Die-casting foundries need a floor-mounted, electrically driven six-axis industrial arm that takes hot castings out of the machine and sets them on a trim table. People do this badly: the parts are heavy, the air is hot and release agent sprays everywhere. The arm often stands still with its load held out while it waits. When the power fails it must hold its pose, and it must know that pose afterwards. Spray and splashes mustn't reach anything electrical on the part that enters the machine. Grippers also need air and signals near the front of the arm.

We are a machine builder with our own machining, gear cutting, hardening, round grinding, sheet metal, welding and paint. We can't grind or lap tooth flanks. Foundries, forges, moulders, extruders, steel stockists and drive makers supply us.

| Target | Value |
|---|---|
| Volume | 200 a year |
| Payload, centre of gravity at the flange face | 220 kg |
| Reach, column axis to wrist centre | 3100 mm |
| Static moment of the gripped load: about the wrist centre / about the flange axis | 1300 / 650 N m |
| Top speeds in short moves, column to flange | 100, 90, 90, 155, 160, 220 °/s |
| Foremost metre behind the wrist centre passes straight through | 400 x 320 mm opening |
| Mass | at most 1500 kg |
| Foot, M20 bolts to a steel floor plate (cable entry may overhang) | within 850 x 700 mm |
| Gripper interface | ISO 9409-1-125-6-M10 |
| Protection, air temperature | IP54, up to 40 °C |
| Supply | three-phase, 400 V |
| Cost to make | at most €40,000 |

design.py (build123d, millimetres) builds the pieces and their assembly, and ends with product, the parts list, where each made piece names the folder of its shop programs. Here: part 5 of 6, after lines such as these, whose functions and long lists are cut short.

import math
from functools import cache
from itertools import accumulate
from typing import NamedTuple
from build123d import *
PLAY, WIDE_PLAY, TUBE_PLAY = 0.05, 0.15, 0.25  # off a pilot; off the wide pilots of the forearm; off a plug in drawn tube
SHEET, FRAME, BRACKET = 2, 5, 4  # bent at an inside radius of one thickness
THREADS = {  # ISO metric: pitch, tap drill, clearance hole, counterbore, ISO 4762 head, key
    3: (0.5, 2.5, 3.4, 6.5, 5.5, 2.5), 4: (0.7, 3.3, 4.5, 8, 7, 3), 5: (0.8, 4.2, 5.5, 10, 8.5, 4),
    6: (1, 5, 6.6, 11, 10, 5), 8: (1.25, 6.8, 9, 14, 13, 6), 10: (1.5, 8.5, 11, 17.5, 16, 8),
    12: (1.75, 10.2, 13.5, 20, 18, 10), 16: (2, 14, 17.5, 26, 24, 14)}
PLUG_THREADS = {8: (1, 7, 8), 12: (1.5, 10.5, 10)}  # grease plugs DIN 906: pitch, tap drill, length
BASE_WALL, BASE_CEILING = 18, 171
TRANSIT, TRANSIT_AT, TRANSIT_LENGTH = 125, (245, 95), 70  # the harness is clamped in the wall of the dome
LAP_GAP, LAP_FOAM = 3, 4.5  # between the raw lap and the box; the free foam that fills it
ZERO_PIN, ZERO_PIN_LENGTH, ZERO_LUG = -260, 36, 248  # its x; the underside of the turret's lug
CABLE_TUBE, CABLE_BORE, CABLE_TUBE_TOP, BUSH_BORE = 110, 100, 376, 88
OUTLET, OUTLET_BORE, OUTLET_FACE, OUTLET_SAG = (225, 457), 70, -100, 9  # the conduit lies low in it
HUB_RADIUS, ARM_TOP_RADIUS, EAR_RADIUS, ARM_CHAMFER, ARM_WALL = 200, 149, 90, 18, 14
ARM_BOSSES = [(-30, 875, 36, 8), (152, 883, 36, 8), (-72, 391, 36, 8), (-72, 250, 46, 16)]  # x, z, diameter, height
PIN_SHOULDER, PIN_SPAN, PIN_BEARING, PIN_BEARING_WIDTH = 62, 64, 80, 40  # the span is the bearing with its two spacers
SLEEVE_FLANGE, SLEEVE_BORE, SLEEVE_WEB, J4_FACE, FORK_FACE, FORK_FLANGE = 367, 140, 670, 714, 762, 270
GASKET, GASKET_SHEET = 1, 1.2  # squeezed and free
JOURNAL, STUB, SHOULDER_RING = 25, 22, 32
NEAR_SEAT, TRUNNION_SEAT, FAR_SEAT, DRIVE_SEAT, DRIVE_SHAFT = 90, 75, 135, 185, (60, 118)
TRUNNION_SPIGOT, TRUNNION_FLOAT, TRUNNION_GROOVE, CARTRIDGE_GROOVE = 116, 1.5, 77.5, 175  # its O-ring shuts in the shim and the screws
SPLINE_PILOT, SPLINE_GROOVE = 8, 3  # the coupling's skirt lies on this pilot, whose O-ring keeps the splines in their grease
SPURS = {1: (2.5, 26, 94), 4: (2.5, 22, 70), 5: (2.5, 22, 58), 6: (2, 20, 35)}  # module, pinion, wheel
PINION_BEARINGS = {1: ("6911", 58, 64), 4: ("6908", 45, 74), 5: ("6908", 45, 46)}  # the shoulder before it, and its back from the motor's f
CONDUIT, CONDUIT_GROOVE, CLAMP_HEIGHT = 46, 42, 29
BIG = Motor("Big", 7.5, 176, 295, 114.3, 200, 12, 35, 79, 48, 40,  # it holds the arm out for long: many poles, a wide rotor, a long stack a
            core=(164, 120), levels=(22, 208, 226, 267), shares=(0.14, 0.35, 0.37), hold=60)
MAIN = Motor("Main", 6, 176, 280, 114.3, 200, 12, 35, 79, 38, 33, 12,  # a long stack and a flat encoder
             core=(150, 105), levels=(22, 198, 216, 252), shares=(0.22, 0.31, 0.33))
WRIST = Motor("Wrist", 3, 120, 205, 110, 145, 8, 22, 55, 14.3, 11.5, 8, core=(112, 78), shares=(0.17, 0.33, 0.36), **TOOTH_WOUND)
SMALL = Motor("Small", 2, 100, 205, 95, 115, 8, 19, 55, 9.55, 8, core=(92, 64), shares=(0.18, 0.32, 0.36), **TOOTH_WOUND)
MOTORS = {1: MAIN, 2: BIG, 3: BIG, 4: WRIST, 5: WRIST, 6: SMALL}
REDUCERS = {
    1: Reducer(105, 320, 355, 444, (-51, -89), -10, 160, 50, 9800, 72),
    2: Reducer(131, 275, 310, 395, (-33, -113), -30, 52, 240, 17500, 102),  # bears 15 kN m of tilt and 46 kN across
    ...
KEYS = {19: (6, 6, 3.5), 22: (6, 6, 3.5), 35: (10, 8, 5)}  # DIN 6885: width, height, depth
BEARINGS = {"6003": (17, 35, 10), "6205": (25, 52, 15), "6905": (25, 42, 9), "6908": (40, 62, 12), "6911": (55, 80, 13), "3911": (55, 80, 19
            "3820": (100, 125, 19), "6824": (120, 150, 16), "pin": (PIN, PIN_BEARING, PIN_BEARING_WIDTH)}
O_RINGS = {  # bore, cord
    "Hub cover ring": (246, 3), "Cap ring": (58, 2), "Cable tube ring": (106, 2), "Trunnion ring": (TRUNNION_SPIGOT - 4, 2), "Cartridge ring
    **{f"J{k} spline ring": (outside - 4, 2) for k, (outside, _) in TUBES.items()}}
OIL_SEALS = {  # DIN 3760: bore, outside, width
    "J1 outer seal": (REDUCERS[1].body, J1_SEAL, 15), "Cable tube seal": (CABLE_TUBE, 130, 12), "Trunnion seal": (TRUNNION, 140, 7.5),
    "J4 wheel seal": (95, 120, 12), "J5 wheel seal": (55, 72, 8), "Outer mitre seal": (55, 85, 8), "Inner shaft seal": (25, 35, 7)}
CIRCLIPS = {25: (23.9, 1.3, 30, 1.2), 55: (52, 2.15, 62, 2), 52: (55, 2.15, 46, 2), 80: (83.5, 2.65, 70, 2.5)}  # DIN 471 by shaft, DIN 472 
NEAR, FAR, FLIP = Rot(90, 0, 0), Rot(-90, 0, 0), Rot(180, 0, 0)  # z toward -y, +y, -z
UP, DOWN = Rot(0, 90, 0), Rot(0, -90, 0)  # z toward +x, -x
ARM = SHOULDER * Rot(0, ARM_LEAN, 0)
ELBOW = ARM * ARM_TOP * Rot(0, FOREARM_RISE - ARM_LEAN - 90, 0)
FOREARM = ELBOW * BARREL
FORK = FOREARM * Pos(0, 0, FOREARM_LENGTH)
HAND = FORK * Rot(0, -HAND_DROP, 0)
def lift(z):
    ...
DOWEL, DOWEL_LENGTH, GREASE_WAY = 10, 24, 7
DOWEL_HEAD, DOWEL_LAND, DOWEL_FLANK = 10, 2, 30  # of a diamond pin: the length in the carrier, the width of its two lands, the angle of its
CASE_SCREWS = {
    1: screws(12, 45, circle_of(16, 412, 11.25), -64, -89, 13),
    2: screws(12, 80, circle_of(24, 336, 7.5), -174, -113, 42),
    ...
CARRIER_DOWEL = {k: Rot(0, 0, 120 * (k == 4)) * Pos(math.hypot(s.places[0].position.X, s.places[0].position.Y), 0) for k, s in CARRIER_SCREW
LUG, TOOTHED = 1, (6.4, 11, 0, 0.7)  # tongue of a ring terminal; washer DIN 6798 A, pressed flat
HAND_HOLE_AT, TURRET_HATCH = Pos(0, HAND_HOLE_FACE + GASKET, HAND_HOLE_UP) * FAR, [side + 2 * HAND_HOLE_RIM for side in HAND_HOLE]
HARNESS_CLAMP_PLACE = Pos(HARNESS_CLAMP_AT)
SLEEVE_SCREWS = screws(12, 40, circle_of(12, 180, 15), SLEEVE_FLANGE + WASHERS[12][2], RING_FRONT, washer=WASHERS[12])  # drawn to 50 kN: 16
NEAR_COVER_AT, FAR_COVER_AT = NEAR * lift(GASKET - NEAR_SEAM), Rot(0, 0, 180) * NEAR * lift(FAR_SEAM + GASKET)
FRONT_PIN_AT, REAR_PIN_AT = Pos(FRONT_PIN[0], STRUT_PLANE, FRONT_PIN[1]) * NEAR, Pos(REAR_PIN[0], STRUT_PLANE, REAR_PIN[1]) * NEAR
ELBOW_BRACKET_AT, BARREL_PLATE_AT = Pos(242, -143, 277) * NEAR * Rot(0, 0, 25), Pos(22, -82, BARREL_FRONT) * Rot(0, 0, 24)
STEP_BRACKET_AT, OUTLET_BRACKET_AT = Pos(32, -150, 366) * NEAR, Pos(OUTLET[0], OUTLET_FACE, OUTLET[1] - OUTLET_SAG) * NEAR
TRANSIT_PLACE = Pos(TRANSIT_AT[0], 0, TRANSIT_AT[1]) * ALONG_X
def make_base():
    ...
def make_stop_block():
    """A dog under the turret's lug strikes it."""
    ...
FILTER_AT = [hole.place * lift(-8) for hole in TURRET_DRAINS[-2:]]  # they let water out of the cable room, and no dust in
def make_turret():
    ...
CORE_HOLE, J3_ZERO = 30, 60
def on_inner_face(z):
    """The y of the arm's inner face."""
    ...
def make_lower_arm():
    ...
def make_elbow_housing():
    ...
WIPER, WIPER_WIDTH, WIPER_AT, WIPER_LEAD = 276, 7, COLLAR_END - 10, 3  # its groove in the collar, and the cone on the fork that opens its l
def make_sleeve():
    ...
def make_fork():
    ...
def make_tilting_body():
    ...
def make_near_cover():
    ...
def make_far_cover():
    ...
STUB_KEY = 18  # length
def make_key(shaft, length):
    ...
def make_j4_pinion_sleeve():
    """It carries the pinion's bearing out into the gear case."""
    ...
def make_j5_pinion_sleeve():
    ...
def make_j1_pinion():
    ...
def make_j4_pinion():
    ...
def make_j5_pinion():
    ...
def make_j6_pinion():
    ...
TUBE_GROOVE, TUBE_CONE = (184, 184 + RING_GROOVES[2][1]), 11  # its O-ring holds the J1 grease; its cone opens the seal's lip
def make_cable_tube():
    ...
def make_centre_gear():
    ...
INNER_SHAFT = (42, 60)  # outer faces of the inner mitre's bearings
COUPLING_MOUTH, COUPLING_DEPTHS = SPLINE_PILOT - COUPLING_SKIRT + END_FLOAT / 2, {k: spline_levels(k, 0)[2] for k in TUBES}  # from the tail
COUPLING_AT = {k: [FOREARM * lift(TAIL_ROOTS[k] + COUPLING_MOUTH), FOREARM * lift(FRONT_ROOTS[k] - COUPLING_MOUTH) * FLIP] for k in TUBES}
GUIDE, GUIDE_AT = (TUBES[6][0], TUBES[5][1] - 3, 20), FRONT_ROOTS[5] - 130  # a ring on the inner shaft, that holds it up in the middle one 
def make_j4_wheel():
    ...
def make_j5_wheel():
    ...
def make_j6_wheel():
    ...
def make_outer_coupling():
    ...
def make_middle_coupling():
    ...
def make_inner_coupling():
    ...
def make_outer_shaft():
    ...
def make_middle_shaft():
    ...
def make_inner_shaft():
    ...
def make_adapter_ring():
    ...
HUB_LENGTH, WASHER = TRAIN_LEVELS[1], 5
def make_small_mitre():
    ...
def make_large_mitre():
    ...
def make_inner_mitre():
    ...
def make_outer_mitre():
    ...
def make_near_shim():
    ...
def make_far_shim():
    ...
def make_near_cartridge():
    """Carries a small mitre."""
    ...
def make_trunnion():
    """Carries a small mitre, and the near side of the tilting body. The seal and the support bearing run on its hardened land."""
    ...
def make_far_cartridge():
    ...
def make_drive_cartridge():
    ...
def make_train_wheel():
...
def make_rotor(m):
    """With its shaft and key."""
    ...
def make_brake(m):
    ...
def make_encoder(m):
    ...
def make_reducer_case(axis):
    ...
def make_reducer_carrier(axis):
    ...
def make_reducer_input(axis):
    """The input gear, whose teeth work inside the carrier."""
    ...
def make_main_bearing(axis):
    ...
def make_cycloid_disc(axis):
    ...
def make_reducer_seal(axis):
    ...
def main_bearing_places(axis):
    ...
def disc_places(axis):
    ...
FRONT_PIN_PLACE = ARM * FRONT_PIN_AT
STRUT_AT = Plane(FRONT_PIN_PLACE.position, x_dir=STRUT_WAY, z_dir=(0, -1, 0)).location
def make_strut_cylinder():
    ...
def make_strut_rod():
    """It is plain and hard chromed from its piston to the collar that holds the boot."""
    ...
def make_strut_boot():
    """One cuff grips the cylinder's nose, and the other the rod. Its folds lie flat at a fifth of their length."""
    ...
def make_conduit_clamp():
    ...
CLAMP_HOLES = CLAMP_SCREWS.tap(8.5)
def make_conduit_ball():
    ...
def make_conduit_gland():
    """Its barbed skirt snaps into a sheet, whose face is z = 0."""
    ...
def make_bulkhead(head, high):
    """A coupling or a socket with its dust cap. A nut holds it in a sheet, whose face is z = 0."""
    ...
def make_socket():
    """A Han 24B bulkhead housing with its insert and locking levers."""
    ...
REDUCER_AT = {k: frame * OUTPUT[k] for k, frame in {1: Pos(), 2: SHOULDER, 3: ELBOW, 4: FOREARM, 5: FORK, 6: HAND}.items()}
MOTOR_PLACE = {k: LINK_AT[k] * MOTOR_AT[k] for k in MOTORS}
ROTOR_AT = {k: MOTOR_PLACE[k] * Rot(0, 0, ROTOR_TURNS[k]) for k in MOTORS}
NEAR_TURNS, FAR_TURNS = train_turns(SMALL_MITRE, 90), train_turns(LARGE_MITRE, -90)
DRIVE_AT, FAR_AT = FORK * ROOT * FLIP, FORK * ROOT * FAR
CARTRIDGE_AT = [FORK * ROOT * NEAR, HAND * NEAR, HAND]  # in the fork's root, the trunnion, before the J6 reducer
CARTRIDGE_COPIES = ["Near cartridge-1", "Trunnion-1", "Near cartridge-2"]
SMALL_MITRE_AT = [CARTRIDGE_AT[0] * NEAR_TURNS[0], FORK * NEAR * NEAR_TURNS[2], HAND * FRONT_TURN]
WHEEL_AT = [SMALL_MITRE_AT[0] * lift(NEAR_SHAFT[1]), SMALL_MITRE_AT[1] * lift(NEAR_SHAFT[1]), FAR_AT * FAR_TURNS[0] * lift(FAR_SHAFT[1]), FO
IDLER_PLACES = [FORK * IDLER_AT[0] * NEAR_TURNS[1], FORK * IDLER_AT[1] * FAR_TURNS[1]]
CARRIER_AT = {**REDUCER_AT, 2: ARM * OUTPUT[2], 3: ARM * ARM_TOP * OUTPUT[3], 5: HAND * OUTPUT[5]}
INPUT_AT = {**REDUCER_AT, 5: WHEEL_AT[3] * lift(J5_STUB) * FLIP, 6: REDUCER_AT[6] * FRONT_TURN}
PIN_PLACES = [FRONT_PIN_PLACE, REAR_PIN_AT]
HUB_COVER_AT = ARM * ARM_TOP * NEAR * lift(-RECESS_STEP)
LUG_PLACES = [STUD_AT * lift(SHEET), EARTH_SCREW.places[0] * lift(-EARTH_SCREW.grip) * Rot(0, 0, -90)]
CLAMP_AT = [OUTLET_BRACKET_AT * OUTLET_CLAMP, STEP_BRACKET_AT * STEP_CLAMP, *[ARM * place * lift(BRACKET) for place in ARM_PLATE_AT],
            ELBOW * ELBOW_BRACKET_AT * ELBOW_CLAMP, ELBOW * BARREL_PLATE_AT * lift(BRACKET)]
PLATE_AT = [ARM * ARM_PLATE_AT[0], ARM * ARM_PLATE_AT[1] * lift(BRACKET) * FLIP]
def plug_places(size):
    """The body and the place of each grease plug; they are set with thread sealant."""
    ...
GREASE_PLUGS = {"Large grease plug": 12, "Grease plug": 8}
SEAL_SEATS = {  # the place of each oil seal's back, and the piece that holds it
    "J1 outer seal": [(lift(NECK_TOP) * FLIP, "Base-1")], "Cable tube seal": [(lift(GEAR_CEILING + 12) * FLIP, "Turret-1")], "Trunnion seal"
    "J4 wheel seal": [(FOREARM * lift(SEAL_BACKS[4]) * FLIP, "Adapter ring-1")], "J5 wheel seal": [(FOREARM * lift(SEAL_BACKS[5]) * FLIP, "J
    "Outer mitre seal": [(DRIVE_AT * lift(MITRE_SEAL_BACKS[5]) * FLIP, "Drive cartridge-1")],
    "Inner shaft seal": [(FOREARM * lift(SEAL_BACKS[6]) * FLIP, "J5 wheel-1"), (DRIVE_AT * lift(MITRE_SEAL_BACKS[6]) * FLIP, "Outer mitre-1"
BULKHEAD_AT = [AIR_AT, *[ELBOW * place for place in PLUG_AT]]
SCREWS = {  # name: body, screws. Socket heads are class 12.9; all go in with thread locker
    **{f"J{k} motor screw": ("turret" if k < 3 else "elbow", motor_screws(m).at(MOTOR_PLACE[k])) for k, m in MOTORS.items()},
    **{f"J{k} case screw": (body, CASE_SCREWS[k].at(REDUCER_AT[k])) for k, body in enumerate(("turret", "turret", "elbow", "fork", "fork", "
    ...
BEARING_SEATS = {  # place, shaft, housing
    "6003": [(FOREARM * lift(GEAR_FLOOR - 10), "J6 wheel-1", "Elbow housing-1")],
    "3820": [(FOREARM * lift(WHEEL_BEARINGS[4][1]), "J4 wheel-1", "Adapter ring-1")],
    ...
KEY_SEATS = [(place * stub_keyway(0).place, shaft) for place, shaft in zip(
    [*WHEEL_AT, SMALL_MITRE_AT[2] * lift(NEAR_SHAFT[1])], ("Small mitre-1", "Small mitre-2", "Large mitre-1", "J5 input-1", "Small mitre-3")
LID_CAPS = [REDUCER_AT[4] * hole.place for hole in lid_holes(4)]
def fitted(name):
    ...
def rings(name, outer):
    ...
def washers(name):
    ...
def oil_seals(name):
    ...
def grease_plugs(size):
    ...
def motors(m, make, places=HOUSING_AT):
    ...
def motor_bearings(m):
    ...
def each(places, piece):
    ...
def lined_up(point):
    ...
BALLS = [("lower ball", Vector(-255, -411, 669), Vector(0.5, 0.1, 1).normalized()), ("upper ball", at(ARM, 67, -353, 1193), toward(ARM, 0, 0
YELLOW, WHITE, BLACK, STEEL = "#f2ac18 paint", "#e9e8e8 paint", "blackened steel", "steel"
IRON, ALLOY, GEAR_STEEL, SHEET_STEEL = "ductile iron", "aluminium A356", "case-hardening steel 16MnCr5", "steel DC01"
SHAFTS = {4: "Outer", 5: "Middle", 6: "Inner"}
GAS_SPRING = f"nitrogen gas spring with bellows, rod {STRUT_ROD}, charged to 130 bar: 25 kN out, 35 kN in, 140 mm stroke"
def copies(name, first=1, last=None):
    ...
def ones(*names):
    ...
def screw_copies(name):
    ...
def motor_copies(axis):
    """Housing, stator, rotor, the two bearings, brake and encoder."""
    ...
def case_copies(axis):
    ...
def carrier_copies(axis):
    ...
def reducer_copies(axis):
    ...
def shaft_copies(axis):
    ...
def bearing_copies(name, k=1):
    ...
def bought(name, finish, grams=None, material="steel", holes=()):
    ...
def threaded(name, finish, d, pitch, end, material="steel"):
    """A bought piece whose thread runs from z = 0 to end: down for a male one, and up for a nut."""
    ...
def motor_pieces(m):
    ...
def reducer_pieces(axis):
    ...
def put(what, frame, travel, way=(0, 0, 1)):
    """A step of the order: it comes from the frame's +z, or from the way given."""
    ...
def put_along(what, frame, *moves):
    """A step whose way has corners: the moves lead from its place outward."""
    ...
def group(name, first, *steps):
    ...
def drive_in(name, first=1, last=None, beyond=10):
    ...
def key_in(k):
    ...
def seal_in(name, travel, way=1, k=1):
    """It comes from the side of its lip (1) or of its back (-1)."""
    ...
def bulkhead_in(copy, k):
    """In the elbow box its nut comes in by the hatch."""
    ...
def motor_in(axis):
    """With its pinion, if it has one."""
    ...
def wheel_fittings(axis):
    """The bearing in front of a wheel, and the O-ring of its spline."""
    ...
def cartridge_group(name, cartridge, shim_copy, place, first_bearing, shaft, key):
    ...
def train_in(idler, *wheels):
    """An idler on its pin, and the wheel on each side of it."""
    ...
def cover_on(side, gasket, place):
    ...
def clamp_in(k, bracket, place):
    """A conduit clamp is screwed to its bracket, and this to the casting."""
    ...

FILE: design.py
MADE = {
    (IRON, YELLOW): ["Base", "Turret", "Lower arm", "Elbow housing"], (IRON, WHITE): ["Tilting body"], (ALLOY, WHITE): ["Sleeve", "Fork", "Near cover", "Far cover"],
    (GEAR_STEEL, STEEL): ["Centre gear", "J1 pinion", "J4 pinion", "J5 pinion", "J6 pinion", "J4 wheel", "J5 wheel", "J6 wheel", "Outer mitre", "Inner mitre", "Large mitre", "Small mitre", "Train wheel", "Idler"],
    (GEAR_STEEL, BLACK): ["Outer coupling", "Middle coupling", "Inner coupling"],
    ("steel C45", STEEL): ["Near cartridge", "Trunnion", "Far cartridge", "Drive cartridge", "Idler pin", "End washer", "J4 pinion sleeve", "J5 pinion sleeve"],
    ("steel C45", BLACK): ["Pin spacer", "Cable tube", "Stop block"], ("steel C45", YELLOW): ["Adapter ring"],
    ("structural steel S355", BLACK): ["Outer shaft", "Middle shaft", "Inner shaft"], ("alloy steel 42CrMo4", BLACK): ["Tool flange", "Front pin", "Rear pin"],
    ("aluminium 6061-T6", "black paint"): ["Front cap", "Rear cap"], ("aluminium 6061-T6", YELLOW): ["Hub cover"],
    (SHEET_STEEL, YELLOW): ["Connector hood", "Connector tray", "Battery lid", "Shoulder wrap", "Shoulder lid", "Turret wrap", "Turret lid", "Turret hatch",
                            "Elbow shell", "Elbow front", "Elbow floor", "Elbow shelf", "Elbow collar", "Elbow roof", "Elbow hatch", "Bay cover", "Bay end"],
    (SHEET_STEEL, STEEL): ["Near shim", "Far shim"],
    ("mild steel S235", YELLOW): ["Shoulder frame", "Turret frame", "Elbow frame"], ("mild steel S235", "zinc steel"): ["Tie rail"], ("structural steel S355", "black paint"): ["Conduit plate", "Step bracket", "Outlet bracket", "Elbow bracket", "Barrel plate"],
    ("rubber FKM", "light grey rubber"): ["Gasket", "Lid gasket", "Hatch gasket", "Turret gasket"], ("foam", "black foam"): ["Frame gasket"], ("FR4", "green"): ["Battery board"]}
SCREW_FINISHES = {**dict.fromkeys(("Hood screw", "Lid screw", "Hatch screw", "Turret hatch screw"), "zinc steel"), "Rail screw": YELLOW, "Drain screw": YELLOW, "Near cover screw": WHITE, "Far cover screw": WHITE}
BEARING_KINDS = {"pin": "sealed roller bearing NNF 5010", "6824": "ball bearing 6824 2RS C4", **{name: f"double-row angular contact ball bearing {name} 2RS" for name in ("3820", "3911")}}
ELBOW_SHEETS = ones("Elbow frame", "Elbow shell", "Elbow floor", "Elbow front", "Elbow shelf", "Elbow collar", "Elbow roof", "Bay cover", "Bay end")
STATORS = {k: [copy for copy in motor_copies(k) if "rotor" not in copy] for k in MOTORS}
ROTORS = {k: motor_copies(k)[2] for k in MOTORS}
PINION_RINGS = {1: bearing_copies("6911", 3), 4: bearing_copies("6908", 1), 5: bearing_copies("6908", 2)}
SLIDING_RINGS = [*copies("Inner ring pin", 1, 2), "Inner ring 6824-1", "Outer ring 6003-1", *[outer for _, outer in PINION_RINGS.values()]]  # the balancer's screws clamp theirs; the others float
HATCH_NUTS, SLEEVE_WASHERS, SEALING_CAPS = copies("Hatch nut", 1, len(HATCH_SCREWS.places)), copies("Sleeve washer", 1, len(SLEEVE_SCREWS.places)), copies("Sealing cap", 1, len(LID_CAPS))
FILLING_COPIES = copies("Filling", 1, len(FILLINGS))
FORK_WASHERS, SCREW_CAPS = (copies(name, 1, len(CASE_SCREWS[4].places)) for name in ("Fork washer", "Screw cap"))

def bodies():
    groups = {
        "base": [*ones("Base"), *carrier_copies(1)],
        "turret": [*ones("Turret", "Zero pin", "Outlet grommet", "Shoulder frame", "Shoulder wrap", "Shoulder lid", "Turret frame", "Turret wrap", "Turret lid", "Rear pin", "Rear cap", "Outlet bracket", "Step bracket"),
                   *ones("Harness clamp", "Turret hatch", "Turret gasket"), *case_copies(1), *case_copies(2), *STATORS[1], *STATORS[2], *copies("Conduit clamp", 1, 2), *copies("Clamp screw", 1, 4), *copies("Bracket screw", 1, 4),
                   *copies("Pin spacer", 3, 4), *copies("Drain filter", 1, 2), "Cap ring-2"],
        "arm": [*ones("Lower arm", "Hub cover", "Front pin", "Front cap"), *carrier_copies(2), *carrier_copies(3), *copies("Dowel", 2, 3), *copies("Conduit plate", 1, 2), *copies("Core plug", 1, len(ARM_BOSSES)),
                *copies("Conduit clamp", 3, 4), *copies("Clamp screw", 5, 8), *copies("Bracket screw", 5, 8), *copies("Pin spacer", 1, 2), *ones("Cap ring", "Hub cover ring")],
        "elbow": [*ones("Elbow housing", "J4 pinion sleeve", "J5 pinion sleeve", "Adapter ring", "Sleeve", "Wiper ring", "Frame gasket", "Seat foam", "Drain nut", "Elbow hatch", "Hatch gasket", "User socket", "Conduit gland"), *ELBOW_SHEETS, *case_copies(3), *carrier_copies(4),
                  *[copy for k in (3, 4, 5, 6) for copy in STATORS[k]], *copies("Tie rail", 1, 2), *copies("Box spacer", 1, len(BOX_SPACER_AT)), *HATCH_NUTS, *SLEEVE_WASHERS, *ones("Elbow bracket", "Barrel plate"), "Dowel-4",
                  *copies("Conduit clamp", 5, 6), *copies("Clamp screw", 9, 12), *copies("Bracket screw", 9, 12), "Air coupling-2", *copies("Panel nut", 2, 3)],
        "fork": [*ones("Fork", "Drive cartridge", "Cartridge ring", "Far cartridge", "Near cartridge", "Near shim", "Near cover", "Far cover"), *case_copies(4), *case_copies(5), *copies("Gasket", 1, 2), *copies("Idler pin", 1, 2),
                 *copies("End washer", 5, 6), *copies("Far shim", 1, 2), *FORK_WASHERS, *SCREW_CAPS, *SEALING_CAPS, *FILLING_COPIES],
        "hand": [*ones("Tilting body", "Trunnion", "Trunnion ring"), "Near cartridge-2", *copies("Near shim", 2, 3), *carrier_copies(5), *case_copies(6), "Dowel-5"],
        "flange": ["Tool flange-1", *carrier_copies(6), "Dowel-6"],
        "lower ball": ["Conduit ball-1"], "upper ball": ["Conduit ball-2"],
        "strut cylinder": ["Strut cylinder-1", *copies("Eye circlip", 1, 2)], "strut rod": ["Strut rod-1", "Strut boot-1", *copies("Eye circlip", 3, 4)], "J1 gear": ones("Centre gear", "J1 input"),
        **{f"J{k} rotor": [ROTORS[k], f"J{k} {'pinion' if k in SPURS else 'input'}-1", *ones(f"J{k} pinion washer") * (k in PINION_BEARINGS)] for k in MOTORS},
        "outer shaft": shaft_copies(4) + ones("J4 input"), "middle shaft": shaft_copies(5) + ones("Outer mitre", "Large circlip"),
        "inner shaft": shaft_copies(6) + ones("Guide ring", "Inner mitre", "Small circlip"), "near idler": ones("Idler", "Idler circlip"), "far idler": ["Idler-2", "Idler circlip-2"], "J6 input": ["Small mitre-3", "J6 input-1"],
        **{body: [shaft, f"Train wheel-{k}", f"End washer-{k}", f"Wheel screw-{k}"]
           for k, (body, (_, shaft)) in enumerate(zip(("near cross shaft", "trunnion shaft", "far cross shaft", "J5 input"), KEY_SEATS), 1)}}
    body_of = {copy: body for body, members in groups.items() for copy in members}
    for name, (body, _) in SCREWS.items():
        groups.get(body, []).extend(screw_copies(name))
    for name, size in GREASE_PLUGS.items():
        for k, (body, _) in enumerate(plug_places(size), 1):
            groups[body].append(f"{name}-{k}")
    for copy, seat_piece in seated():
        groups[body_of[seat_piece]].append(copy)
    return groups


def seated():
    """Bearing rings, oil seals and keys, each with the piece that holds it."""
    return [*[pair for name, seats in BEARING_SEATS.items() for k, (_, *pieces) in enumerate(seats, 1) for pair in zip(bearing_copies(name, k), pieces)],
            *[(f"{name}-{k}", piece) for name, seats in {**SEAL_SEATS, "Stub key": KEY_SEATS}.items() for k, (_, piece) in enumerate(seats, 1)]]


def order():
    world, dowel = Pos(), lambda k: put(f"Dowel-{k}", CARRIER_AT[k] * FLIP, 30)
    return [
        {"put": ["Base-1"]}, put("Cable transit-1", TRANSIT_PLACE, 280), put("Earth lug-2", LUG_PLACES[1], 20), put("Earth washer-2", LUG_PLACES[1], 20), drive_in("Earth screw"),
        put("Stop block-1", world, 40), drive_in("Stop screw"), dowel(1), seal_in("J1 outer seal", 30, -1),
        group("J1 reducer", reducer_copies(1), put("Centre gear-1", world, 30), drive_in("Centre gear screw")),
        group("turret", "Turret-1", put("Zero pin-1", FLIP, 30), put("Outlet grommet-1", NEAR, 40), *[put(f"Drain filter-{k}", place, 30) for k, place in enumerate(FILTER_AT, 1)], seal_in("Cable tube seal", 120), put("@J1 reducer", FLIP, 120), drive_in("J1 case screw")),
        put("@turret", world, 120), drive_in("J1 carrier screw"),
        group("cable tube", "Cable tube-1", put("Cable tube ring-1", world, 200), put("Tube bush-1", world, 30), put("Tube bush-2", FLIP, 30)), put("@cable tube", FLIP, 400), drive_in("Cable tube screw"),
        put("Harness clamp-1", FAR, 80), drive_in("Harness screw"), put("Turret gasket-1", FAR, 20), put("Turret hatch-1", FAR, 20), drive_in("Turret hatch screw"), *motor_in(1),  # once the harness is drawn in
        group("arm", "Lower arm-1", put(copies("Core plug", 1, len(ARM_BOSSES)), FAR, 20), dowel(2), put(reducer_copies(2), FAR, 120), drive_in("J2 carrier screw"), dowel(3)),
        put("@arm", NEAR, 260), drive_in("J2 case screw"), *motor_in(2),
        group("elbow", "Elbow housing-1", put(ones("J4 pinion sleeve", "J5 pinion sleeve"), ELBOW * FLIP, 100), put(reducer_copies(3), NEAR, 200), drive_in("J3 case screw")),
        put("@elbow", FAR, 120), drive_in("J3 carrier screw", beyond=120),
        group("hub cover", "Hub cover-1", put("Hub cover ring-1", FAR, 15)), put("@hub cover", NEAR, 90),
        # The wheels are nested on the press, each into the next, which lies on the anvil. A split spacer between the wheel and its bearing's outer ring keeps the force off the balls.
        group("J6 wheel", "J6 wheel-1", put(bearing_copies("6003"), FOREARM * FLIP, 30), *wheel_fittings(6)),
        *[group(f"J{k} wheel", f"J{k} wheel-1", seal_in(seal, 45), *wheel_fittings(k), put(f"@J{k + 1} wheel", FOREARM * FLIP, 160)) for k, seal in ((5, "Inner shaft seal"), (4, "J5 wheel seal"))],
        group("adapter ring", "Adapter ring-1", seal_in("J4 wheel seal", 40, -1), put("@J4 wheel", FOREARM * FLIP, 160)), put("@adapter ring", FOREARM, 160), drive_in("Ring screw"),
        *[group(f"J{k} shaft", f"{name} shaft-1", put(f"{name} coupling-1", FOREARM * FLIP, 40), *[put("Guide ring-1", FOREARM, 220)] * (k == 6), put(f"{name} coupling-2", FOREARM, 40)) for k, name in SHAFTS.items()],
        put("@J6 shaft", FOREARM, 150), put("@J5 shaft", FOREARM, 1020), put("@J4 shaft", FOREARM, 970),  # their splines are packed with grease
        put("Sleeve-1", FOREARM, 970), put(SLEEVE_WASHERS, FOREARM, 440), drive_in("Sleeve screw", beyond=440), dowel(4),
        group("J4 reducer", reducer_copies(4), put("J4 spline ring-2", FOREARM * FLIP, 80)), put("@J4 reducer", FOREARM, 670), drive_in("J4 carrier screw"), put(SEALING_CAPS, FOREARM, 15), put("Wiper ring-1", FOREARM, 530),
        group("inner mitre", "Inner mitre-1", put(bearing_copies("6905", 2), DRIVE_AT, 110), put(bearing_copies("6905", 3), DRIVE_AT, 100), put("Small circlip-1", DRIVE_AT, 90), put("J6 spline ring-2", DRIVE_AT, 70)),
        group("outer mitre", "Outer mitre-1", seal_in("Inner shaft seal", 50, k=2)),
        group("drive cartridge", "Drive cartridge-1", put("Far shim-2", DRIVE_AT * FLIP, 140), put("Cartridge ring-1", DRIVE_AT * FLIP, 130), put(bearing_copies("6911", 1), DRIVE_AT * FLIP, 30), put(bearing_copies("6911", 2), DRIVE_AT, 120),
              put("@outer mitre", DRIVE_AT * FLIP, 160), put("Large circlip-1", DRIVE_AT, 110), seal_in("Outer mitre seal", 100, -1), put("J5 spline ring-2", DRIVE_AT, 90), put("@inner mitre", DRIVE_AT * FLIP, 120)),
        *[cartridge_group(name, CARTRIDGE_COPIES[k - 1], f"Near shim-{k}", CARTRIDGE_AT[k - 1], 2 * k - 1, f"Small mitre-{k}", key)
          for k, (name, key) in enumerate((("near cartridge", 1), ("trunnion", 2), ("front cartridge", 5)), 1)],
        group("sealed trunnion", "@trunnion", put("Trunnion ring-1", HAND * FAR, 70)),
        cartridge_group("far cartridge", "Far cartridge-1", "Far shim-1", FAR_AT, 7, "Large mitre-1", 3),
        group("J6 reducer", "Tool flange-1", dowel(6), put(reducer_copies(6), HAND * FLIP, 40), drive_in("J6 carrier screw")),
        group("hand", "Tilting body-1", put("@front cartridge", HAND, 190), drive_in("Front cartridge screw", beyond=90), put("@J6 reducer", HAND, 100), drive_in("J6 case screw"), dowel(5)),
        group("J5 reducer", reducer_copies(5), key_in(4)),
        group("wrist", "Fork-1", put("@drive cartridge", DRIVE_AT, 600), drive_in("Drive cartridge screw", beyond=480), put("@near cartridge", FORK * NEAR, 130), drive_in("Near cartridge screw"),
              put("@far cartridge", FAR_AT, 160), drive_in("Far cartridge screw"), seal_in("Trunnion seal", 50), put(bearing_copies("6824"), FORK * NEAR, 50), put("@hand", HAND, 230),
              put("@J5 reducer", FORK * FAR, 110), drive_in("J5 case screw"), drive_in("J5 carrier screw"), put("@sealed trunnion", FORK * NEAR, 130), drive_in("Trunnion screw"),
              *train_in(1, 1, 2), *train_in(2, 3, 4), *cover_on("Near", 1, FORK * NEAR), {"put": FILLING_COPIES, "in_place": "poured"}, *cover_on("Far", 2, FORK * FAR)),
        put("@wrist", FOREARM, 560),  # the motors aren't on yet, so that the shafts turn freely as the tails enter
        *[put_along(copies(name, first, first + 7), FOREARM, (0, 0, 50), (side, 0, 0)) for name in ("Fork washer", "J4 case screw", "Screw cap") for first, side in ((1, 150), (9, -150))],
        *motor_in(6), *motor_in(5), *motor_in(4), *motor_in(3),
        *[put(f"{name}-{k}", place, 20) for name, size in GREASE_PLUGS.items() for k, (_, place) in enumerate(plug_places(size), 1)],
        group("strut", ones("Strut cylinder", "Strut rod", "Strut boot"), put(["Eye circlip-2", "Eye circlip-4"], FAR, 20), put(bearing_copies("pin", 1), NEAR, 80), put(bearing_copies("pin", 2), NEAR, 80),
              put(["Eye circlip-1", "Eye circlip-3"], NEAR, 20), put(["Pin spacer-1", "Pin spacer-3"], NEAR, 20), put(["Pin spacer-2", "Pin spacer-4"], FAR, 20)),  # it is pinned without gas, and charged last
        put_along("@strut", world, (0, 0, -150), (0, -250, 0)), put(ones("Front pin", "Rear pin"), NEAR, 170), drive_in("Front pin screw"), drive_in("Rear pin screw"),
        put(copies("Cap ring", 1, 2), NEAR, 40), put(ones("Front cap", "Rear cap"), NEAR, 70),
        *clamp_in(1, "Outlet bracket-1", NEAR), *clamp_in(2, "Step bracket-1", NEAR), *[step for k in (1, 2) for step in clamp_in(k + 2, f"Conduit plate-{k}", NEAR)],
        *clamp_in(5, "Elbow bracket-1", NEAR), *clamp_in(6, "Barrel plate-1", ELBOW),
        {"put": copies("Conduit ball", 1, 2), "from": [0, -1, 0], "travel": 10},
        *[step for name, place, travel in (("Turret", world, 300), ("Shoulder", FAR, 280)) for step in (
            group(f"{name} box", f"{name} frame-1", put(f"{name} wrap-1", place, 20), put(f"{name} lid-1", place, 350)), put(f"@{name} box", place, travel), drive_in(f"{name} box screw"))],
        group("elbow shelf", "Elbow shelf-1", put("Drain nut-1", ELBOW * UP, 10)),
        group("elbow box", "Elbow shell-1", put_along(HATCH_NUTS, ELBOW, (0, -10, 0), (-450, 0, 0)), put("Elbow floor-1", ELBOW * DOWN, 20), put("Elbow front-1", ELBOW, 40, (0, -1, 0)), put("@elbow shelf", ELBOW * NEAR, 160),
              put("Elbow collar-1", ELBOW * NEAR, 20), put("Elbow roof-1", ELBOW * UP, 20), put("Elbow frame-1", ELBOW * NEAR, 20),
              *bulkhead_in("Air coupling-2", 2), *bulkhead_in("User socket-1", 3), put("Conduit gland-1", ELBOW, 20),
              put_along("Tie rail-1", ELBOW, (60, 0, -100), (0, 60, 0)), drive_in("Rail screw", 1, 2), put_along("Tie rail-2", ELBOW, (100, 0, -40), (0, 300, 0)), drive_in("Rail screw", 3, 4), drive_in("Drain screw"),
              put("Frame gasket-1", ELBOW * NEAR, 20), put(copies("Box spacer", 1, 4) + copies("Box spacer", 9, 10), ELBOW * NEAR, 10)),
        put_along("Seat foam-1", ELBOW, (0, 0, -12), (300, 0, 0)),
        put("@elbow box", FAR, 320), drive_in("Elbow box screw"), put(copies("Box spacer", 5, 6), ELBOW * UP, 20), drive_in("Roof screw"),
        group("bay cover", "Bay cover-1", put("Bay end-1", ELBOW * FLIP, 20)), put(copies("Box spacer", 7, 8), ELBOW * UP, 10), put("@bay cover", ELBOW * UP, 220), drive_in("Bay foot screw"), drive_in("Bay screw"),
        put("Hatch gasket-1", FAR, 20), put("Elbow hatch-1", FAR, 20), drive_in("Hatch screw"),  # once the leads are plugged in
        group("battery lid", "Battery lid-1", put(copies("Standoff", 1, 4), PANEL, 20), put("Battery board-1", BOARD_AT, 20), drive_in("Board screw")),
        group("connector box", "Connector tray-1", put(copies("Socket nut", 1, 8) + copies("Lid nut", 1, 4), PANEL * FLIP, 10), put("Earth stud-1", PANEL, 30), put("Connector hood-1", world, 200),
              put("Earth lug-1", STUD_AT, 25), put("Earth washer-1", STUD_AT, 25), put("Earth nut-1", STUD_AT, 25), put(ones("Power socket", "Signal socket"), PANEL, 30), drive_in("Socket screw"),
              *bulkhead_in("Air coupling-1", 1)),
        put("Lap foam-1", PANEL, 40), put(copies("Hood spacer", 1, 2), NEAR, 10), put(copies("Hood spacer", 3, 4), FAR, 10),
        put("@connector box", PANEL, 50), drive_in("Hood screw", 1, 2), drive_in("Hood screw", 3, 4),
        group("lid gasket", "Lid gasket-1", put(copies("Lid spacer", 1, 4), PANEL, 10)), put("@lid gasket", PANEL, 20), put("@battery lid", PANEL, 40), drive_in("Lid screw")]


if __name__ == "__main__":
    assembly = Compound(children=[
        Pos() * make_base(),  # Base-1
        Pos() * make_cable_tube(),  # Cable tube-1
        lift(sum(TUBE_GROOVE) / 2) * make_o_ring("Cable tube ring"),  # Cable tube ring-1
        *each([lift(CABLE_TUBE_TOP), lift(BASE_CEILING - 8) * FLIP], make_tube_bush()),  # Tube bush
        Pos() * make_stop_block(),  # Stop block-1
        *each(FILTER_AT, make_ring(0, 10.2, -15, 0)),  # Drain filter
        Pos() * make_lap_foam(),  # Lap foam-1
        *each([place * lift(-SHEET - LAP_GAP) for place in SCREWS["Hood screw"][1].places], make_ring(*LAP_STOP, 0, LAP_GAP)),  # Hood spacer
        Pos() * make_connector_hood(),  # Connector hood-1
        Pos() * make_connector_tray(),  # Connector tray-1
        LID_AT * make_battery_lid(),  # Battery lid-1
        BOARD_AT * make_battery_board(),  # Battery board-1
        SOCKET_AT[0] * make_socket(),  # Power socket-1
        SOCKET_AT[1] * make_socket(),  # Signal socket-1
        STUD_AT * make_ring(0, STUD[0], 0, STUD[1]),  # Earth stud-1
        *each(LUG_PLACES, make_ring_lug()),  # Earth lug
        *each([place * lift(LUG) for place in LUG_PLACES], make_ring(*TOOTHED)),  # Earth washer
        LUG_PLACES[0] * lift(LUG + TOOTHED[3]) * make_nut(STUD[0], 10, 5.2),  # Earth nut-1
        TRANSIT_PLACE * make_cable_transit(),  # Cable transit-1
        LID_AT * lift(-(LID_GAP + LID_GASKET) / 2) * make_lid_gasket(),  # Lid gasket-1
        *each([LID_AT * place * lift(-SHEET - LID_GAP) for place in LID_SCREWS.places], make_ring(*LID_STOP, 0, LID_GAP)),  # Lid spacer
        *each([LID_AT * Pos(x, y, SHEET) * FLIP for x, y in BOARD_HOLES], make_ring(3, STANDOFF[0], 0, STANDOFF[1])),  # Standoff
        *each(nut_places(SCREWS["Socket screw"][1]), make_clinch_nut(4)),  # Socket nut
        *each(nut_places(SCREWS["Lid screw"][1]), make_clinch_nut(5)),  # Lid nut
        Pos() * make_turret(),  # Turret-1
        Pos() * make_centre_gear(),  # Centre gear-1
        Pos(ZERO_PIN, 0, ZERO_LUG + 14) * FLIP * make_dowel(ZERO_PIN_LENGTH),  # Zero pin-1
        Pos(OUTLET[0], -72, OUTLET[1]) * NEAR * make_outlet_grommet(),  # Outlet grommet-1
        HARNESS_CLAMP_PLACE * make_harness_clamp(),  # Harness clamp-1
        HAND_HOLE_AT * make_turret_hatch(),  # Turret hatch-1
        HAND_HOLE_AT * lift(-(GASKET + GASKET_SHEET) / 2) * make_turret_gasket(),  # Turret gasket-1
        SHOULDER_BOX_AT * make_shoulder_frame(),  # Shoulder frame-1
        SHOULDER_BOX_AT * make_shoulder_wrap(),  # Shoulder wrap-1
        SHOULDER_BOX_AT * make_shoulder_lid(),  # Shoulder lid-1
        TURRET_BOX_AT * make_turret_frame(),  # Turret frame-1
        TURRET_BOX_AT * make_turret_wrap(),  # Turret wrap-1
        TURRET_BOX_AT * make_turret_lid(),  # Turret lid-1
        ARM * make_lower_arm(),  # Lower arm-1
        HUB_COVER_AT * make_hub_cover(),  # Hub cover-1
        HUB_COVER_AT * lift(sum(HUB_GROOVE) / 2) * make_o_ring("Hub cover ring"),  # Hub cover ring-1
        *each([ARM * Pos(x, on_inner_face(z), z) * FAR for x, z, _, _ in ARM_BOSSES], make_ring(0, CORE_HOLE + 2.5, 2 - ARM_WALL, -2)),  # Core plug
        STRUT_AT * make_strut_cylinder(),  # Strut cylinder-1
        STRUT_AT * make_strut_rod(),  # Strut rod-1
        STRUT_AT * make_strut_boot(),  # Strut boot-1
        *each([place * side * lift(PIN_BEARING_WIDTH / 2) for place in PIN_PLACES for side in (Rot(), FLIP)], make_circlip(PIN_BEARING)),  # Eye circlip
        FRONT_PIN_PLACE * make_front_pin(),  # Front pin-1
        FRONT_PIN_PLACE * make_front_cap(),  # Front cap-1
        REAR_PIN_AT * make_rear_pin(),  # Rear pin-1
        REAR_PIN_AT * make_rear_cap(),  # Rear cap-1
        *each([place * side for place in PIN_PLACES for side in (Rot(), FLIP)], make_pin_spacer()),  # Pin spacer
        *each([place * lift(sum(groove) / 2) for place, groove in zip(PIN_PLACES, CAP_GROOVES.values())], make_o_ring("Cap ring")),  # Cap ring
        ELBOW * make_elbow_housing(),  # Elbow housing-1
        ELBOW * make_elbow_shell(),  # Elbow shell-1
        ELBOW * make_elbow_front(),  # Elbow front-1
        ELBOW * make_elbow_floor(),  # Elbow floor-1
        ELBOW * make_elbow_shelf(),  # Elbow shelf-1
        ELBOW * make_elbow_roof(),  # Elbow roof-1
        ELBOW * make_elbow_collar(),  # Elbow collar-1
        ELBOW * make_elbow_frame(),  # Elbow frame-1
        ELBOW * make_frame_gasket(),  # Frame gasket-1
        ELBOW * make_seat_foam(),  # Seat foam-1
        *each([ELBOW * place for place in BOX_SPACER_AT], make_ring(*LAP_STOP, 0, LAP_GAP)),  # Box spacer
        ELBOW * make_bay_cover(),  # Bay cover-1
        ELBOW * make_bay_end(),  # Bay end-1
        ELBOW * HATCH_AT * make_elbow_hatch(),  # Elbow hatch-1
        ELBOW * HATCH_AT * lift(-(GASKET + GASKET_SHEET) / 2) * make_hatch_gasket(),  # Hatch gasket-1
        *each(nut_places(SCREWS["Hatch screw"][1]), make_clinch_nut(5)),  # Hatch nut
        *each(BULKHEAD_AT[:2], make_bulkhead(28, 8)),  # Air coupling
        BULKHEAD_AT[2] * make_bulkhead(32, 12),  # User socket-1
        *each([place * lift(-SHEET) * FLIP for place in BULKHEAD_AT], make_nut(PLUG, 27, 5)),  # Panel nut
        ELBOW * GLAND_AT * make_conduit_gland(),  # Conduit gland-1
        *each([ELBOW * place for place in RAIL_AT], make_tie_rail()),  # Tie rail
        *each(nut_places(SCREWS["Drain screw"][1]), make_clinch_nut(5)),  # Drain nut
        ROTOR_AT[1] * make_j1_pinion(),  # J1 pinion-1
        ROTOR_AT[4] * make_j4_pinion(),  # J4 pinion-1
        ROTOR_AT[5] * make_j5_pinion(),  # J5 pinion-1
        ROTOR_AT[6] * make_j6_pinion(),  # J6 pinion-1
        MOTOR_PLACE[4] * make_j4_pinion_sleeve(),  # J4 pinion sleeve-1
        MOTOR_PLACE[5] * make_j5_pinion_sleeve(),  # J5 pinion sleeve-1
        FOREARM * make_j4_wheel(),  # J4 wheel-1
        FOREARM * make_j5_wheel(),  # J5 wheel-1
        FOREARM * make_j6_wheel(),  # J6 wheel-1
        COUPLING_AT[4][0] * lift(COUPLING_DEPTHS[4]) * make_outer_shaft(),  # Outer shaft-1
        COUPLING_AT[5][0] * lift(COUPLING_DEPTHS[5]) * make_middle_shaft(),  # Middle shaft-1
        COUPLING_AT[6][0] * lift(COUPLING_DEPTHS[6]) * make_inner_shaft(),  # Inner shaft-1
        *each(COUPLING_AT[4], make_outer_coupling()),  # Outer coupling
        *each(COUPLING_AT[5], make_middle_coupling()),  # Middle coupling
        *each(COUPLING_AT[6], make_inner_coupling()),  # Inner coupling
        *each(COUPLING_AT[4], grooved_ring("J4 spline ring", SPLINE_GROOVE - COUPLING_MOUTH)),  # J4 spline ring
        *each(COUPLING_AT[5], grooved_ring("J5 spline ring", SPLINE_GROOVE - COUPLING_MOUTH)),  # J5 spline ring
        *each(COUPLING_AT[6], grooved_ring("J6 spline ring", SPLINE_GROOVE - COUPLING_MOUTH)),  # J6 spline ring
        FOREARM * lift(GUIDE_AT) * make_ring(GUIDE[0] - 0.8, GUIDE[1], 0, GUIDE[2]),  # Guide ring-1
        FOREARM * make_adapter_ring(),  # Adapter ring-1
        FOREARM * make_sleeve(),  # Sleeve-1
        FOREARM * lift(WIPER_AT) * make_wiper_ring(),  # Wiper ring-1
        FORK * make_fork(),  # Fork-1
        DRIVE_AT * make_drive_cartridge(),  # Drive cartridge-1
        DRIVE_AT * grooved_ring("Cartridge ring", CARTRIDGE_GROOVE),  # Cartridge ring-1
        DRIVE_AT * make_outer_mitre(),  # Outer mitre-1
        DRIVE_AT * make_inner_mitre(),  # Inner mitre-1
        DRIVE_AT * lift(DRIVE_SHAFT[1]) * make_circlip(55),  # Large circlip-1
        DRIVE_AT * lift(INNER_SHAFT[1]) * make_circlip(25),  # Small circlip-1
        FAR_AT * make_far_cartridge(),  # Far cartridge-1
        FAR_AT * FAR_TURNS[0] * make_large_mitre(),  # Large mitre-1
        *each(CARTRIDGE_AT[::2], make_near_cartridge()),  # Near cartridge
        CARTRIDGE_AT[1] * make_trunnion(),  # Trunnion-1
        CARTRIDGE_AT[1] * grooved_ring("Trunnion ring", TRUNNION_GROOVE),  # Trunnion ring-1
        *each([place * lift(z) for place, z in zip(CARTRIDGE_AT, (NEAR_SEAT, TRUNNION_SEAT, NEAR_SEAT))], make_near_shim()),  # Near shim
        *each([FAR_AT * lift(FAR_SEAT), DRIVE_AT * lift(DRIVE_SEAT)], make_far_shim()),  # Far shim
        *each(SMALL_MITRE_AT, make_small_mitre()),  # Small mitre

        *each(WHEEL_AT, make_train_wheel()),  # Train wheel
        *each(IDLER_PLACES, make_idler()),  # Idler
        *each(IDLER_PLACES, make_idler_pin()),  # Idler pin
        *each([place * lift(HUB_LENGTH) for place in IDLER_PLACES], make_circlip(52)),  # Idler circlip
        *each([place * lift(HUB_LENGTH) for place in WHEEL_AT + IDLER_PLACES], make_end_washer()),  # End washer
        *each([FORK * place * lift(-(GASKET + GASKET_SHEET) / 2) for place in (NEAR_COVER_AT, FAR_COVER_AT)], make_gasket()),  # Gasket
        *each([place * lift(CASE_SCREWS[4].size) for place in SCREWS["J4 case screw"][1].places], make_screw_cap()),  # Screw cap
        *each(LID_CAPS, make_ring(0, THREADS[12][3] + 0.6, -5, 0)),  # Sealing cap
        FORK * NEAR_COVER_AT * make_near_cover(),  # Near cover-1
        *each(FILLINGS, make_filling()),  # Filling
        FORK * FAR_COVER_AT * make_far_cover(),  # Far cover-1
        HAND * make_tilting_body(),  # Tilting body-1
        HAND * make_tool_flange(),  # Tool flange-1
        OUTLET_BRACKET_AT * make_outlet_bracket(),  # Outlet bracket-1
        STEP_BRACKET_AT * make_step_bracket(),  # Step bracket-1
        ELBOW * ELBOW_BRACKET_AT * make_elbow_bracket(),  # Elbow bracket-1
        ELBOW * BARREL_PLATE_AT * make_barrel_plate(),  # Barrel plate-1
        *each(PLATE_AT, make_conduit_plate()),  # Conduit plate
        *each(CLAMP_AT, make_conduit_clamp()),  # Conduit clamp
        *each(map(lined_up, BALLS), make_conduit_ball()),  # Conduit ball
        *motors(BIG, make_motor_housing),  # Big motor housing
        *motors(BIG, make_stator),  # Big stator
        *motors(BIG, make_rotor, ROTOR_AT),  # Big rotor
        *motor_bearings(BIG),  # Big motor bearing
        *motors(BIG, make_brake),  # Big brake
        *motors(BIG, make_encoder),  # Big encoder
        *motors(MAIN, make_motor_housing),  # Main motor housing
        *motors(MAIN, make_stator),  # Main stator
        *motors(MAIN, make_rotor, ROTOR_AT),  # Main rotor
        *motor_bearings(MAIN),  # Main motor bearing
        *motors(MAIN, make_brake),  # Main brake
        *motors(MAIN, make_encoder),  # Main encoder
        *motors(WRIST, make_motor_housing),  # Wrist motor housing
        *motors(WRIST, make_stator),  # Wrist stator
        *motors(WRIST, make_rotor, ROTOR_AT),  # Wrist rotor
        *motor_bearings(WRIST),  # Wrist motor bearing
        *motors(WRIST, make_brake),  # Wrist brake
        *motors(WRIST, make_encoder),  # Wrist encoder
        *motors(SMALL, make_motor_housing),  # Small motor housing
        *motors(SMALL, make_stator),  # Small stator
        *motors(SMALL, make_rotor, ROTOR_AT),  # Small rotor
        *motor_bearings(SMALL),  # Small motor bearing
        *motors(SMALL, make_brake),  # Small brake
        *motors(SMALL, make_encoder),  # Small encoder
        REDUCER_AT[1] * make_reducer_case(1),  # J1 case-1
        CARRIER_AT[1] * make_reducer_carrier(1),  # J1 carrier-1
        INPUT_AT[1] * make_reducer_input(1),  # J1 input-1
        *each(main_bearing_places(1), make_main_bearing(1)),  # J1 main bearing
        *each(disc_places(1), make_cycloid_disc(1)),  # J1 cycloid disc
        REDUCER_AT[1] * make_reducer_seal(1),  # J1 oil seal-1
        REDUCER_AT[2] * make_reducer_case(2),  # J2 case-1
        CARRIER_AT[2] * make_reducer_carrier(2),  # J2 carrier-1
        INPUT_AT[2] * make_reducer_input(2),  # J2 input-1
        *each(main_bearing_places(2), make_main_bearing(2)),  # J2 main bearing
        *each(disc_places(2), make_cycloid_disc(2)),  # J2 cycloid disc
        REDUCER_AT[2] * make_reducer_seal(2),  # J2 oil seal-1
        REDUCER_AT[3] * make_reducer_case(3),  # J3 case-1
        CARRIER_AT[3] * make_reducer_carrier(3),  # J3 carrier-1
        INPUT_AT[3] * make_reducer_input(3),  # J3 input-1
        *each(main_bearing_places(3), make_main_bearing(3)),  # J3 main bearing
        *each(disc_places(3), make_cycloid_disc(3)),  # J3 cycloid disc
        REDUCER_AT[3] * make_reducer_seal(3),  # J3 oil seal-1
        REDUCER_AT[4] * make_reducer_case(4),  # J4 case-1
        CARRIER_AT[4] * make_reducer_carrier(4),  # J4 carrier-1
        INPUT_AT[4] * make_reducer_input(4),  # J4 input-1
        *each(main_bearing_places(4), make_main_bearing(4)),  # J4 main bearing
        *each(disc_places(4), make_cycloid_disc(4)),  # J4 cycloid disc
        REDUCER_AT[4] * make_reducer_seal(4),  # J4 oil seal-1
        REDUCER_AT[5] * make_reducer_case(5),  # J5 case-1
        CARRIER_AT[5] * make_reducer_carrier(5),  # J5 carrier-1
        INPUT_AT[5] * make_reducer_input(5),  # J5 input-1
        *each(main_bearing_places(5), make_main_bearing(5)),  # J5 main bearing
        *each(disc_places(5), make_cycloid_disc(5)),  # J5 cycloid disc
        REDUCER_AT[5] * make_reducer_seal(5),  # J5 oil seal-1
        REDUCER_AT[6] * make_reducer_case(6),  # J6 case-1
        CARRIER_AT[6] * make_reducer_carrier(6),  # J6 carrier-1
        INPUT_AT[6] * make_reducer_input(6),  # J6 input-1
        *each(main_bearing_places(6), make_main_bearing(6)),  # J6 main bearing
        *each(disc_places(6), make_cycloid_disc(6)),  # J6 cycloid disc
        REDUCER_AT[6] * make_reducer_seal(6),  # J6 oil seal-1
        *each([CARRIER_AT[k] * CARRIER_DOWEL[k] * lift(-DOWEL_HEAD) for k in REDUCERS], make_diamond_pin()),  # Dowel
        *rings("6003", False),  # Inner ring 6003
        *rings("6003", True),  # Outer ring 6003
        *rings("6205", False),  # Inner ring 6205
        *rings("6205", True),  # Outer ring 6205
        *rings("3820", False),  # Inner ring 3820
        *rings("3820", True),  # Outer ring 3820
        *rings("3911", False),  # Inner ring 3911
        *rings("3911", True),  # Outer ring 3911
        *rings("6824", False),  # Inner ring 6824
        *rings("6824", True),  # Outer ring 6824
        *rings("6905", False),  # Inner ring 6905
        *rings("6905", True),  # Outer ring 6905
        *rings("6908", False),  # Inner ring 6908
        *rings("6908", True),  # Outer ring 6908
        *rings("6911", False),  # Inner ring 6911
        *rings("6911", True),  # Outer ring 6911
        *rings("pin", False),  # Inner ring pin
        *rings("pin", True),  # Outer ring pin
        *each([place for place, _ in KEY_SEATS], make_key(STUB, STUB_KEY)),  # Stub key
        *oil_seals("J1 outer seal"),  # J1 outer seal
        *oil_seals("Cable tube seal"),  # Cable tube seal
        *oil_seals("Trunnion seal"),  # Trunnion seal
        *oil_seals("J4 wheel seal"),  # J4 wheel seal
        *oil_seals("J5 wheel seal"),  # J5 wheel seal
        *oil_seals("Outer mitre seal"),  # Outer mitre seal
        *oil_seals("Inner shaft seal"),  # Inner shaft seal
        *grease_plugs(12),  # Large grease plug
        *grease_plugs(8),  # Grease plug
        *washers("Sleeve screw"),  # Sleeve washer
        *washers("J4 case screw"),  # Fork washer
        *washers("J1 pinion screw"),  # J1 pinion washer
        *washers("J4 pinion screw"),  # J4 pinion washer
        *washers("J5 pinion screw"),  # J5 pinion washer
        *fitted("J1 motor screw"),  # J1 motor screw
        *fitted("J2 motor screw"),  # J2 motor screw
        *fitted("J3 motor screw"),  # J3 motor screw
        *fitted("J4 motor screw"),  # J4 motor screw
        *fitted("J5 motor screw"),  # J5 motor screw
        *fitted("J6 motor screw"),  # J6 motor screw
        *fitted("J1 case screw"),  # J1 case screw
        *fitted("J2 case screw"),  # J2 case screw
        *fitted("J3 case screw"),  # J3 case screw
        *fitted("J4 case screw"),  # J4 case screw
        *fitted("J5 case screw"),  # J5 case screw
        *fitted("J6 case screw"),  # J6 case screw
        *fitted("J1 carrier screw"),  # J1 carrier screw
        *fitted("J2 carrier screw"),  # J2 carrier screw
        *fitted("J3 carrier screw"),  # J3 carrier screw
        *fitted("J4 carrier screw"),  # J4 carrier screw
        *fitted("J5 carrier screw"),  # J5 carrier screw
        *fitted("J6 carrier screw"),  # J6 carrier screw
        *fitted("J1 pinion screw"),  # J1 pinion screw
        *fitted("J4 pinion screw"),  # J4 pinion screw
        *fitted("J5 pinion screw"),  # J5 pinion screw
        *fitted("J6 set screw"),  # J6 set screw
        *fitted("Cable tube screw"),  # Cable tube screw
        *fitted("Centre gear screw"),  # Centre gear screw
        *fitted("Hood screw"),  # Hood screw
        *fitted("Socket screw"),  # Socket screw
        *fitted("Lid screw"),  # Lid screw
        *fitted("Board screw"),  # Board screw
        *fitted("Turret box screw"),  # Turret box screw
        *fitted("Shoulder box screw"),  # Shoulder box screw
        *fitted("Harness screw"),  # Harness screw
        *fitted("Turret hatch screw"),  # Turret hatch screw
        *fitted("Front pin screw"),  # Front pin screw
        *fitted("Rear pin screw"),  # Rear pin screw
        *fitted("Ring screw"),  # Ring screw
        *fitted("Sleeve screw"),  # Sleeve screw
        *fitted("Drive cartridge screw"),  # Drive cartridge screw
        *fitted("Far cartridge screw"),  # Far cartridge screw
        *fitted("Near cartridge screw"),  # Near cartridge screw
        *fitted("Trunnion screw"),  # Trunnion screw
        *fitted("Front cartridge screw"),  # Front cartridge screw
        *fitted("Stop screw"),  # Stop screw
        *fitted("Hatch screw"),  # Hatch screw
        *fitted("Earth screw"),  # Earth screw
        *fitted("Idler screw"),  # Idler screw
        *fitted("Wheel screw"),  # Wheel screw
        *fitted("Near cover screw"),  # Near cover screw
        *fitted("Far cover screw"),  # Far cover screw
        *fitted("Elbow box screw"),  # Elbow box screw
        *fitted("Roof screw"),  # Roof screw
        *fitted("Bay screw"),  # Bay screw
        *fitted("Bay foot screw"),  # Bay foot screw
        *fitted("Drain screw"),  # Drain screw
        *fitted("Rail screw"),  # Rail screw
        *fitted("Bracket screw"),  # Bracket screw
        *fitted("Clamp screw"),  # Clamp screw
    ])

    product = {
        "name": "Six-axis foundry robot, 220 kg, 3100 mm",
        "yearly": 200,
        "pieces": {
            **{name: {"folder": name.lower().replace(" ", "_"), "material": material, "finish": finish} for (material, finish), names in MADE.items() for name in names},
            **{name: {"bought": f"{s.standard} M{s.size}x{s.length}", "finish": SCREW_FINISHES.get(name, BLACK)} for name, (_, s) in SCREWS.items()},
            **{name: piece for m in (BIG, MAIN, WRIST, SMALL) for name, piece in motor_pieces(m).items()},
            **{name: piece for k in REDUCERS for name, piece in reducer_pieces(k).items()},
            **{f"{ring} ring {name}": bought(f"BEARING {name}" if name in ("6003", "6205") else f"{BEARING_KINDS.get(name, f'ball bearing {name} 2RS')}, {bore} x {outside} x {width}", STEEL)
               for name, (bore, outside, width) in BEARINGS.items() for ring in ("Inner", "Outer")},
            "Stub key": bought(f"parallel key DIN 6885 A {KEYS[STUB][0]} x {KEYS[STUB][1]} x {STUB_KEY}", STEEL),
            **{name: bought(GAS_SPRING, "black paint", grams) for name, grams in (("Strut cylinder", 6000), ("Strut rod", 5600))},
            **{f"{name} circlip": {**bought(f"circlip DIN {standard} {size} x {CIRCLIPS[size][3]}", BLACK, material="spring steel"), "flexible": True}
               for name, standard, size in (("Large", 471, 55), ("Small", 471, 25), ("Idler", 472, 52), ("Eye", 472, PIN_BEARING))},
            **{f"{name} socket": bought(f"Han 24B bulkhead socket, {insert}", "grey paint", 450, "aluminium") for name, insert in (("Power", "with three 70 A, one 40 A and two 16 A modules"), ("Signal", "108 contacts"))},
            **{name: bought("oil seal DIN 3760 {} x {} x {} FKM".format(*size), "black rubber", material="rubber FKM") for name, size in OIL_SEALS.items()},
            **{name: threaded(f"taper plug DIN 906 M{size} x {PLUG_THREADS[size][0]}", "zinc steel", size, PLUG_THREADS[size][0], -PLUG_THREADS[size][2]) for name, size in GREASE_PLUGS.items()},
            "Air coupling": threaded(f"bulkhead coupling M{PLUG} x 1.5 for an air hose of 10, 10 bar, with dust cap", "black plastic", PLUG, 1.5, -PLUG_REACH, "brass"),
            "User socket": threaded(f"round panel socket M{PLUG} x 1.5, 12 contacts, 24 V 2 A, with dust cap", "white plastic", PLUG, 1.5, -PLUG_REACH, "PA6"),
            "Panel nut": threaded(f"lock nut M{PLUG} x 1.5", "nickel", PLUG, 1.5, 5, "brass"),
            "Sleeve washer": {"bought": "ISO7089 M12"}, "Fork washer": bought("washer ISO 7092 8, 300 HV", "zinc steel"),
            **{f"J{k} pinion washer": bought(f"washer ISO 7094 {MOTORS[k].end_screw}, hardened", BLACK) for k in PINION_BEARINGS},
            "Sealing cap": bought("sealing cap 20 x 5", "black rubber", material="rubber NBR"),
            "Guide ring": bought("guide ring {} x {} x {}".format(*GUIDE), "black rubber", material="rubber NBR"),
            "Outlet grommet": bought(f"split grommet for conduit {CONDUIT} in a hole of {OUTLET_BORE}", "black rubber", material="rubber EPDM"),
            "Lap foam": bought(f"self-adhesive EPDM foam strip {LAP_STRIP} x {LAP_FOAM}", "black foam", material="foam"),
            "Seat foam": bought(f"self-adhesive EPDM foam strip {STRIP} x {LAP_FOAM}", "black foam", material="foam"), **{f"{name} spacer": bought("spacer 6.4 x 12 x 3", "zinc steel") for name in ("Hood", "Box")},
            "Wiper ring": bought(f"wiper ring {FORK_FLANGE} x {WIPER} x {WIPER_WIDTH} FKM", "black rubber", material="rubber FKM"),
            "Strut boot": bought(GAS_SPRING, "black rubber", material="rubber NBR"),
            "Drain filter": bought("rubber drain plug with a filter, for a hole of 9", "black rubber", material="rubber NBR"),
            "Core plug": bought(f"rubber blanking plug for a core hole of {CORE_HOLE}", "#f2ac18 rubber", material="rubber NBR"),
            "Filling": bought("white silicone sealant", WHITE.replace("paint", "rubber"), material="silicone"),
            "Screw cap": bought("rubber cap for an M8 counterbore", "white rubber", material="silicone"),
            **{name: {"bought": "ORING {}x{}".format(*size), "material": "rubber FKM"} for name, size in O_RINGS.items()},
            "Cable transit": bought(f"split cable grommet and clamp for a hole of {TRANSIT}, fourteen lines", "black rubber", 1300, "rubber EPDM"),
            "Harness clamp": bought("stacked cable clamp for fourteen lines, with rubber inserts", "black plastic", material="PA6-GF30"),
            "Tube bush": bought(f"insulating end bush for a tube of {CABLE_BORE}", "black plastic", material="PA6"),
            "Conduit gland": bought("panel gland for conduit 46", "black plastic", material="PA6"),
            "Conduit ball": bought("ball protector for conduit 46", "black plastic", material="PA6"),
            "Conduit clamp": bought("split clamp for conduit 46, with two brass inserts M5", "black plastic", 40, "PA6-GF30", CLAMP_HOLES),
            "Dowel": bought(f"diamond pin, shank {DOWEL} p6, head {DOWEL - PLAY} x {DOWEL_HEAD}, {DOWEL_LENGTH} long, hardened", STEEL), "Zero pin": {"bought": f"ISO2338 {DOWEL}x{ZERO_PIN_LENGTH}"}, "Standoff": {"bought": f"STANDOFF M3x{STANDOFF[1]}"},
            "Earth stud": {"bought": "STUD M6x20"}, "Earth lug": bought("ring terminal DIN 46234 6-10", "tin", material="copper"), "Earth nut": {"bought": "ISO4032 M6"},
            "Earth washer": bought("toothed lock washer DIN 6798 A 6.4", "zinc steel", material="spring steel"), "Lid spacer": bought("spacer 5.3 x 10 x 2", "zinc steel"),
            "Socket nut": {"bought": "CLINCH M4"}, **{f"{name} nut": {"bought": "CLINCH M5"} for name in ("Lid", "Drain", "Hatch")}},
        "bodies": bodies(),
        "joins": [
            *[[*pair, "press"] for pair in seated() if pair[0] not in SLIDING_RINGS],
            *[[f"Dowel-{k}", piece, "press"] for k, piece in enumerate(ones("Base", "Lower arm", "Lower arm", "Sleeve", "Tilting body", "Tool flange"), 1)],
            *[[copy, f"{piece}-1", "press"] for piece, members in (
                ("Base", ones("Cable transit")), ("Cable tube", copies("Tube bush", 1, 2)), ("Turret", ones("Zero pin", "Outlet grommet") + copies("Drain filter", 1, 2)), ("Elbow housing", ones("J4 pinion sleeve", "J5 pinion sleeve")), ("Sleeve", ones("Wiper ring")),
                ("Inner shaft", ones("Guide ring")), ("Strut rod", ones("Strut boot")), ("J4 case", SEALING_CAPS), ("Lower arm", ["Hub cover ring-1", *copies("Core plug", 1, len(ARM_BOSSES))]),
                ("Hub cover", ["Hub cover ring-1"]), ("Front pin", ["Cap ring-1"]), ("Front cap", ["Cap ring-1"]), ("Rear pin", ["Cap ring-2"]), ("Rear cap", ["Cap ring-2"]),
                ("Elbow shell", HATCH_NUTS), ("Elbow shelf", ones("Drain nut")), ("Battery lid", copies("Standoff", 1, 4)), ("Connector tray", [*copies("Socket nut", 1, 8), *copies("Lid nut", 1, 4), "Earth stud-1"])) for copy in members],
            *[[cap, screw, "press"] for cap, screw in zip(SCREW_CAPS, screw_copies("J4 case screw"))],
            [*ones("Conduit gland", "Elbow front"), "snap"], [*ones("Lap foam", "Base"), "glue"], [*ones("Seat foam", "Elbow housing"), "glue"], [*ones("Frame gasket", "Elbow frame"), "glue"],
            *[[copy, "Near cover-1", "glue"] for copy in FILLING_COPIES],
            *[[f"{name} coupling-{k}", f"{name} shaft-1", "weld"] for name in SHAFTS.values() for k in (1, 2)],  # TIG, all round
            *[[*ones(*pair), "weld"] for pair in (
                ("Connector hood", "Connector tray"), *[(f"{box} {a}", f"{box} {b}") for box in ("Shoulder", "Turret") for a, b in (("wrap", "frame"), ("lid", "wrap"), ("lid", "frame"))],
                ("Bay end", "Bay cover"), *[(f"Elbow {a}", f"Elbow {b}") for a, others in (
                    ("floor", ["shell"]), ("front", ["floor", "shell"]), ("shelf", ["shell", "front"]), ("collar", ["front", "shelf", "shell"]), ("roof", ["shell", "collar"]),
                    ("frame", ["shell", "floor", "front", "collar", "roof"])) for b in others])]],
